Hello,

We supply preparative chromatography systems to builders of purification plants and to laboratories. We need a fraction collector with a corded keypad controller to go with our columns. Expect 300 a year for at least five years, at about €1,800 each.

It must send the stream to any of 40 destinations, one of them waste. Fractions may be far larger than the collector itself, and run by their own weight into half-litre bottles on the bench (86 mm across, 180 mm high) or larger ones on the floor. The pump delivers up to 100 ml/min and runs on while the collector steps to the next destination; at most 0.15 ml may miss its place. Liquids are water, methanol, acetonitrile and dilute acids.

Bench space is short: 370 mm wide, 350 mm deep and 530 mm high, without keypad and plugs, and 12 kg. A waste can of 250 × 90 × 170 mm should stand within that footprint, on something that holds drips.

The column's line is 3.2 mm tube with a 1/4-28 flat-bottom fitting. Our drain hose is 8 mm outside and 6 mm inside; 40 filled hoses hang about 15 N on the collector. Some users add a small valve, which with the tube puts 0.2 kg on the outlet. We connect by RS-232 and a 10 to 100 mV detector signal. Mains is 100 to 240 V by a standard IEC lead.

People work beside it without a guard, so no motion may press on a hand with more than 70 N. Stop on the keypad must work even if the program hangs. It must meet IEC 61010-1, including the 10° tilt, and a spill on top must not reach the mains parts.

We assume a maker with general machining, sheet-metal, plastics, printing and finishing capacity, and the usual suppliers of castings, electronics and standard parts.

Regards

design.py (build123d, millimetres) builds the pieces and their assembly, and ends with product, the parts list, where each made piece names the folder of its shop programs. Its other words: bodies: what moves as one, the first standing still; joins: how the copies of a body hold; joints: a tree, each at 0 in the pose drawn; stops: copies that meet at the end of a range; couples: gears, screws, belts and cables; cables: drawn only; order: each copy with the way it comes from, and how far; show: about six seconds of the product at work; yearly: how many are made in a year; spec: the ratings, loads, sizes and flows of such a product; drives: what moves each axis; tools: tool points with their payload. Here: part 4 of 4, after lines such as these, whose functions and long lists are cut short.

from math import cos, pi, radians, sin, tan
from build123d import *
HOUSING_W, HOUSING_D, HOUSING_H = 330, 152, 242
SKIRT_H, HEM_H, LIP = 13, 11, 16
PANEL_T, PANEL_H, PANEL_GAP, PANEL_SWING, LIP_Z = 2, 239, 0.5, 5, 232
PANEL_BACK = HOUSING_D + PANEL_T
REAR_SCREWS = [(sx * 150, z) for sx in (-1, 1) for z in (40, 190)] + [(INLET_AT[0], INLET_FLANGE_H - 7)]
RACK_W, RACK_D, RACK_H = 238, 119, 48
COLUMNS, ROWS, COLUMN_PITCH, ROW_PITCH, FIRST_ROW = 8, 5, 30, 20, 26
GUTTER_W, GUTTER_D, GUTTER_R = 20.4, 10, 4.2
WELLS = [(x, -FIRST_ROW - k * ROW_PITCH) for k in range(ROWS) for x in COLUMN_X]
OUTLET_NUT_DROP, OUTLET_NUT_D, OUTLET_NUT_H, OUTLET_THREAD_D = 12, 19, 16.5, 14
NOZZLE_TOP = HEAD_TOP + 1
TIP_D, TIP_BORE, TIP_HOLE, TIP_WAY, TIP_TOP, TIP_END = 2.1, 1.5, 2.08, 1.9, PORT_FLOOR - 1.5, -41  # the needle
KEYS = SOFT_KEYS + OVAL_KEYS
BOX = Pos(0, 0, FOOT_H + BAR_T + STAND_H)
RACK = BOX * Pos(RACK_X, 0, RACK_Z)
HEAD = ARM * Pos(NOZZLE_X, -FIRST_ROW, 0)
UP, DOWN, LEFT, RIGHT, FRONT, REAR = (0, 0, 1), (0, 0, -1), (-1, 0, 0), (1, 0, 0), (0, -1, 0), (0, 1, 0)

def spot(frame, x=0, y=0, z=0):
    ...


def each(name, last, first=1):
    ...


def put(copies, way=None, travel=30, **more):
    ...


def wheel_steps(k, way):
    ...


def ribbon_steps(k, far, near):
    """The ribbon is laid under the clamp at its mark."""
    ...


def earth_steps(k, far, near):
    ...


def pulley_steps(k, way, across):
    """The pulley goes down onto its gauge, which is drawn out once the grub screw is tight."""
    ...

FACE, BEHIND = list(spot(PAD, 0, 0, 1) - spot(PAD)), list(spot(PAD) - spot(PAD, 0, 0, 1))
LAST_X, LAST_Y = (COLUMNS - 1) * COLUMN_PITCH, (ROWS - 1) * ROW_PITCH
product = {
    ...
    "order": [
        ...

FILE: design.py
        # The belt goes on once the baffle ties the walls; the carriage is slid to the baffle's driver holes for the clamp's screws, and the slide is locked last
        put("X belt-1", in_place="threaded"), put("Belt clamp-1", path=[[0, 0, 30]]), put(each("Clamp screw", 2), REAR, 20),
        put("Mains inlet-1", REAR, 40), put(each("Inlet screw", 2), REAR),  # it is wired, earth first, while the bay lies open
        {"group": "Y drive", "steps": [
            put("Deck-1"), put(each("Deck standoff", 3), DOWN), put(["Y motor-1", "Y rotor-1"], DOWN),
            put(each("Y motor washer", 4), UP), put(each("Spring washer", 4), UP), put(each("Y motor screw", 4), UP), *pulley_steps(2, UP, REAR)]},
        put("@Y drive", UP, 110),
        # The Y guide is built in the open, and runs before the arm covers it
        {"group": "root", "steps": [put("Root block-1"), put("Y home sensor-1", FRONT), put("Y sensor screw-1", FRONT), put(each("Y rod", 2), FRONT), put("Y buffer-1", FRONT, 135)]},

        put("@root", UP, 70), put(each("Arm screw", 4), UP, 40),
        {"group": "slider", "steps": [put("Slider-1"), put(each("Slider insert", 2), DOWN)]},
        {"group": "tip", "steps": [put("Tip block-1"), *wheel_steps(2, UP)]},
        put("@slider", FRONT, 140), put("Y buffer-2", FRONT), put("@tip", FRONT),
        put("Y belt-1", in_place="threaded"), put("Jack screw-1", FRONT, 50),  # the Y motor's screws stay slack until the jack screw has tensioned the belt
        put("Arm-1", FRONT, 180), put(each("Sleeve screw", 2), UP), put("Tip cap-1", FRONT), put("Cap screw-1", DOWN),
        {"group": "connector plate", "steps": [
            put("Connector plate-1"), put(each("Root plate nut", 2), REAR), put(["Valve socket-1", "Drop socket-1", "Root plate-1"], FRONT),
            put(["Valve socket nut-1", "Drop socket nut-1"], REAR), put(each("Root plate screw", 2), FRONT)]},
        put("@connector plate", UP, 70), put(each("Plate screw", 2), UP),
        {"group": "carriage board", "steps": [put("Carriage board-1"), put(["Two-way plug-2", *each("Three-way plug", 3, 2), "Motor plug-2", "Ribbon plug-2"], UP)]},
        put("@carriage board", UP, 70), put(each("Carriage board screw", 3), UP),
        {"group": "ribbon guide", "steps": [put("Ribbon guide-1"), *ribbon_steps(2, FRONT, REAR)]},
        put("@ribbon guide", UP, 70), put(each("Guide screw", 2), UP),
        {"group": "hood", "steps": [
            put("Hood-1"), put(each("Label floor", 2), REAR), put("Left cheek-1", LEFT), put("Right cheek-1", RIGHT), *earth_steps(3, RIGHT, LEFT),
            put(each("Top clip", 2), UP), put(["Maker label-1", "Model label-1", "Front clip-1"], FRONT)]},
        put("@hood", path=[[0, -135, 0], [0, 0, -3], [0, -180, 0]]), put(each("Front screw", 2), FRONT), put("Sill screw-1", DOWN),  # its earth lead is then pushed on from the open rear
        {"group": "rear panel", "steps": [put("Rear panel-1"), put(each("Lip nut", 2), FRONT), *earth_steps(4, REAR, FRONT)]},
        # The panel's top edge is tucked up under the hood's lip, and its foot then swings in over the sockets
        put("@rear panel", turn={"at": list(spot(BOX, 0, PANEL_BACK, HOUSING_H - LIP)), "axis": RIGHT, "angle": PANEL_SWING}, path=[[0, LIP * tan(radians(PANEL_SWING)), -LIP], [0, 40, 0]]),
        put([*each("Rear screw", len(REAR_SCREWS)), *each("Lip screw", 2)], REAR),
        {"group": "nozzle", "steps": [put("Nozzle-1"), put("Nozzle tip-1", DOWN)]},
        {"group": "thumbscrew", "steps": [put("Thumbscrew-1"), put("Thumb cap-1", RIGHT)]},
        {"group": "head", "steps": [put("Head bracket-1"), put("Head block-1", REAR), put(each("Block screw", 2), REAR), put("@nozzle", UP, 60), put("@thumbscrew", RIGHT)]},
        put("@head", DOWN), put(each("Head screw", 2), DOWN),
        {"group": "rack", "steps": [
            put("Rack-1"), put(each("Outlet seal", len(WELLS)), DOWN), put(each("Outlet", len(WELLS)), DOWN),
            *[put(each("Outlet nut", first + COLUMNS, first + 1), DOWN) for first in range(0, len(WELLS), COLUMNS)]]},  # row by row from the rear, as the tubes are fitted: each nut is then free on three sides
        put("@rack", FRONT, 60), put(each("Rack knob", 4), FRONT),
        {"group": "key board", "steps": [put("Key board-1"), put(each("Key switch", len(KEYS)), FACE), put(["Cord plug-1", "Display plug-1"], BEHIND)]},
        {"group": "keypad back", "steps": [put("Keypad back-1"), put(["Cord bush-1", *each("Keypad foot", 4)], BEHIND)]},
        {"group": "keypad", "steps": [
            put("Keypad front-1"), put("Display-1", BEHIND), put(each("Display screw", 4), BEHIND), put("@key board", BEHIND), put(each("Key board screw", 6), BEHIND),
            put("Display pane-1", FACE), put("Key overlay-1", FACE), put("@keypad back", BEHIND), put(each("Case screw", 4), BEHIND)]},
        put("@keypad", FRONT, 80), put("Keypad plug-1", REAR),
    ],
    "show": [
        {"move": {"Y": ROW_PITCH}, "seconds": 0.5}, {"move": {"Y": 2 * ROW_PITCH}, "seconds": 0.5}, {"move": {"Y": 3 * ROW_PITCH}, "seconds": 0.5}, {"move": {"Y": LAST_Y}, "seconds": 0.5},
        {"move": {"X": COLUMN_PITCH}, "seconds": 0.5}, {"move": {"Y": 0}, "seconds": 0.8}, {"move": {"X": 2 * COLUMN_PITCH}, "seconds": 0.5},
        {"move": {"X": LAST_X, "Y": LAST_Y}, "seconds": 1.3}, {"move": {"X": 0, "Y": 0}, "seconds": 1.5},
    ],
    "spec": {
        "grams": 10800,
        "volts": 230, "watts": 75,
        "flows": [
            {"of": "water", "bar": 0, "in": list(spot(HEAD, 0, 0, NOZZLE_TOP - 1)), "out": list(spot(HEAD, 0, 0, TIP_END + 0.5)), "bore": 1},
            # The first well, under the needle at home, is the drain: its tube goes to waste
            {"of": "water", "bar": 0, "in": list(spot(RACK, *WELLS[0], -GUTTER_D - 2)), "out": list(spot(RACK, *WELLS[0], 1 - RACK_H - OUTLET_NUT_DROP - OUTLET_NUT_H)), "bore": 6},
            {"of": "water", "bar": 0, "in": list(spot(RACK, *WELLS[-1], -GUTTER_D - 2)), "out": list(spot(RACK, *WELLS[-1], 1 - RACK_H - OUTLET_NUT_DROP - OUTLET_NUT_H)), "bore": 6},
        ],
        "work": [{"drive": "X", "by": "motor", "out": "X", "travel": LAST_X, "newtons": 5, "rated": 21}, {"drive": "Y", "by": "motor", "out": "Y", "travel": LAST_Y, "newtons": 2, "rated": 14}],
        "loads": [{"on": "Tip cap-1", "newtons": 2, "way": DOWN}, {"on": "Rack-1", "newtons": 15, "way": DOWN}],  # the payload; full wells and their hoses
    },
}
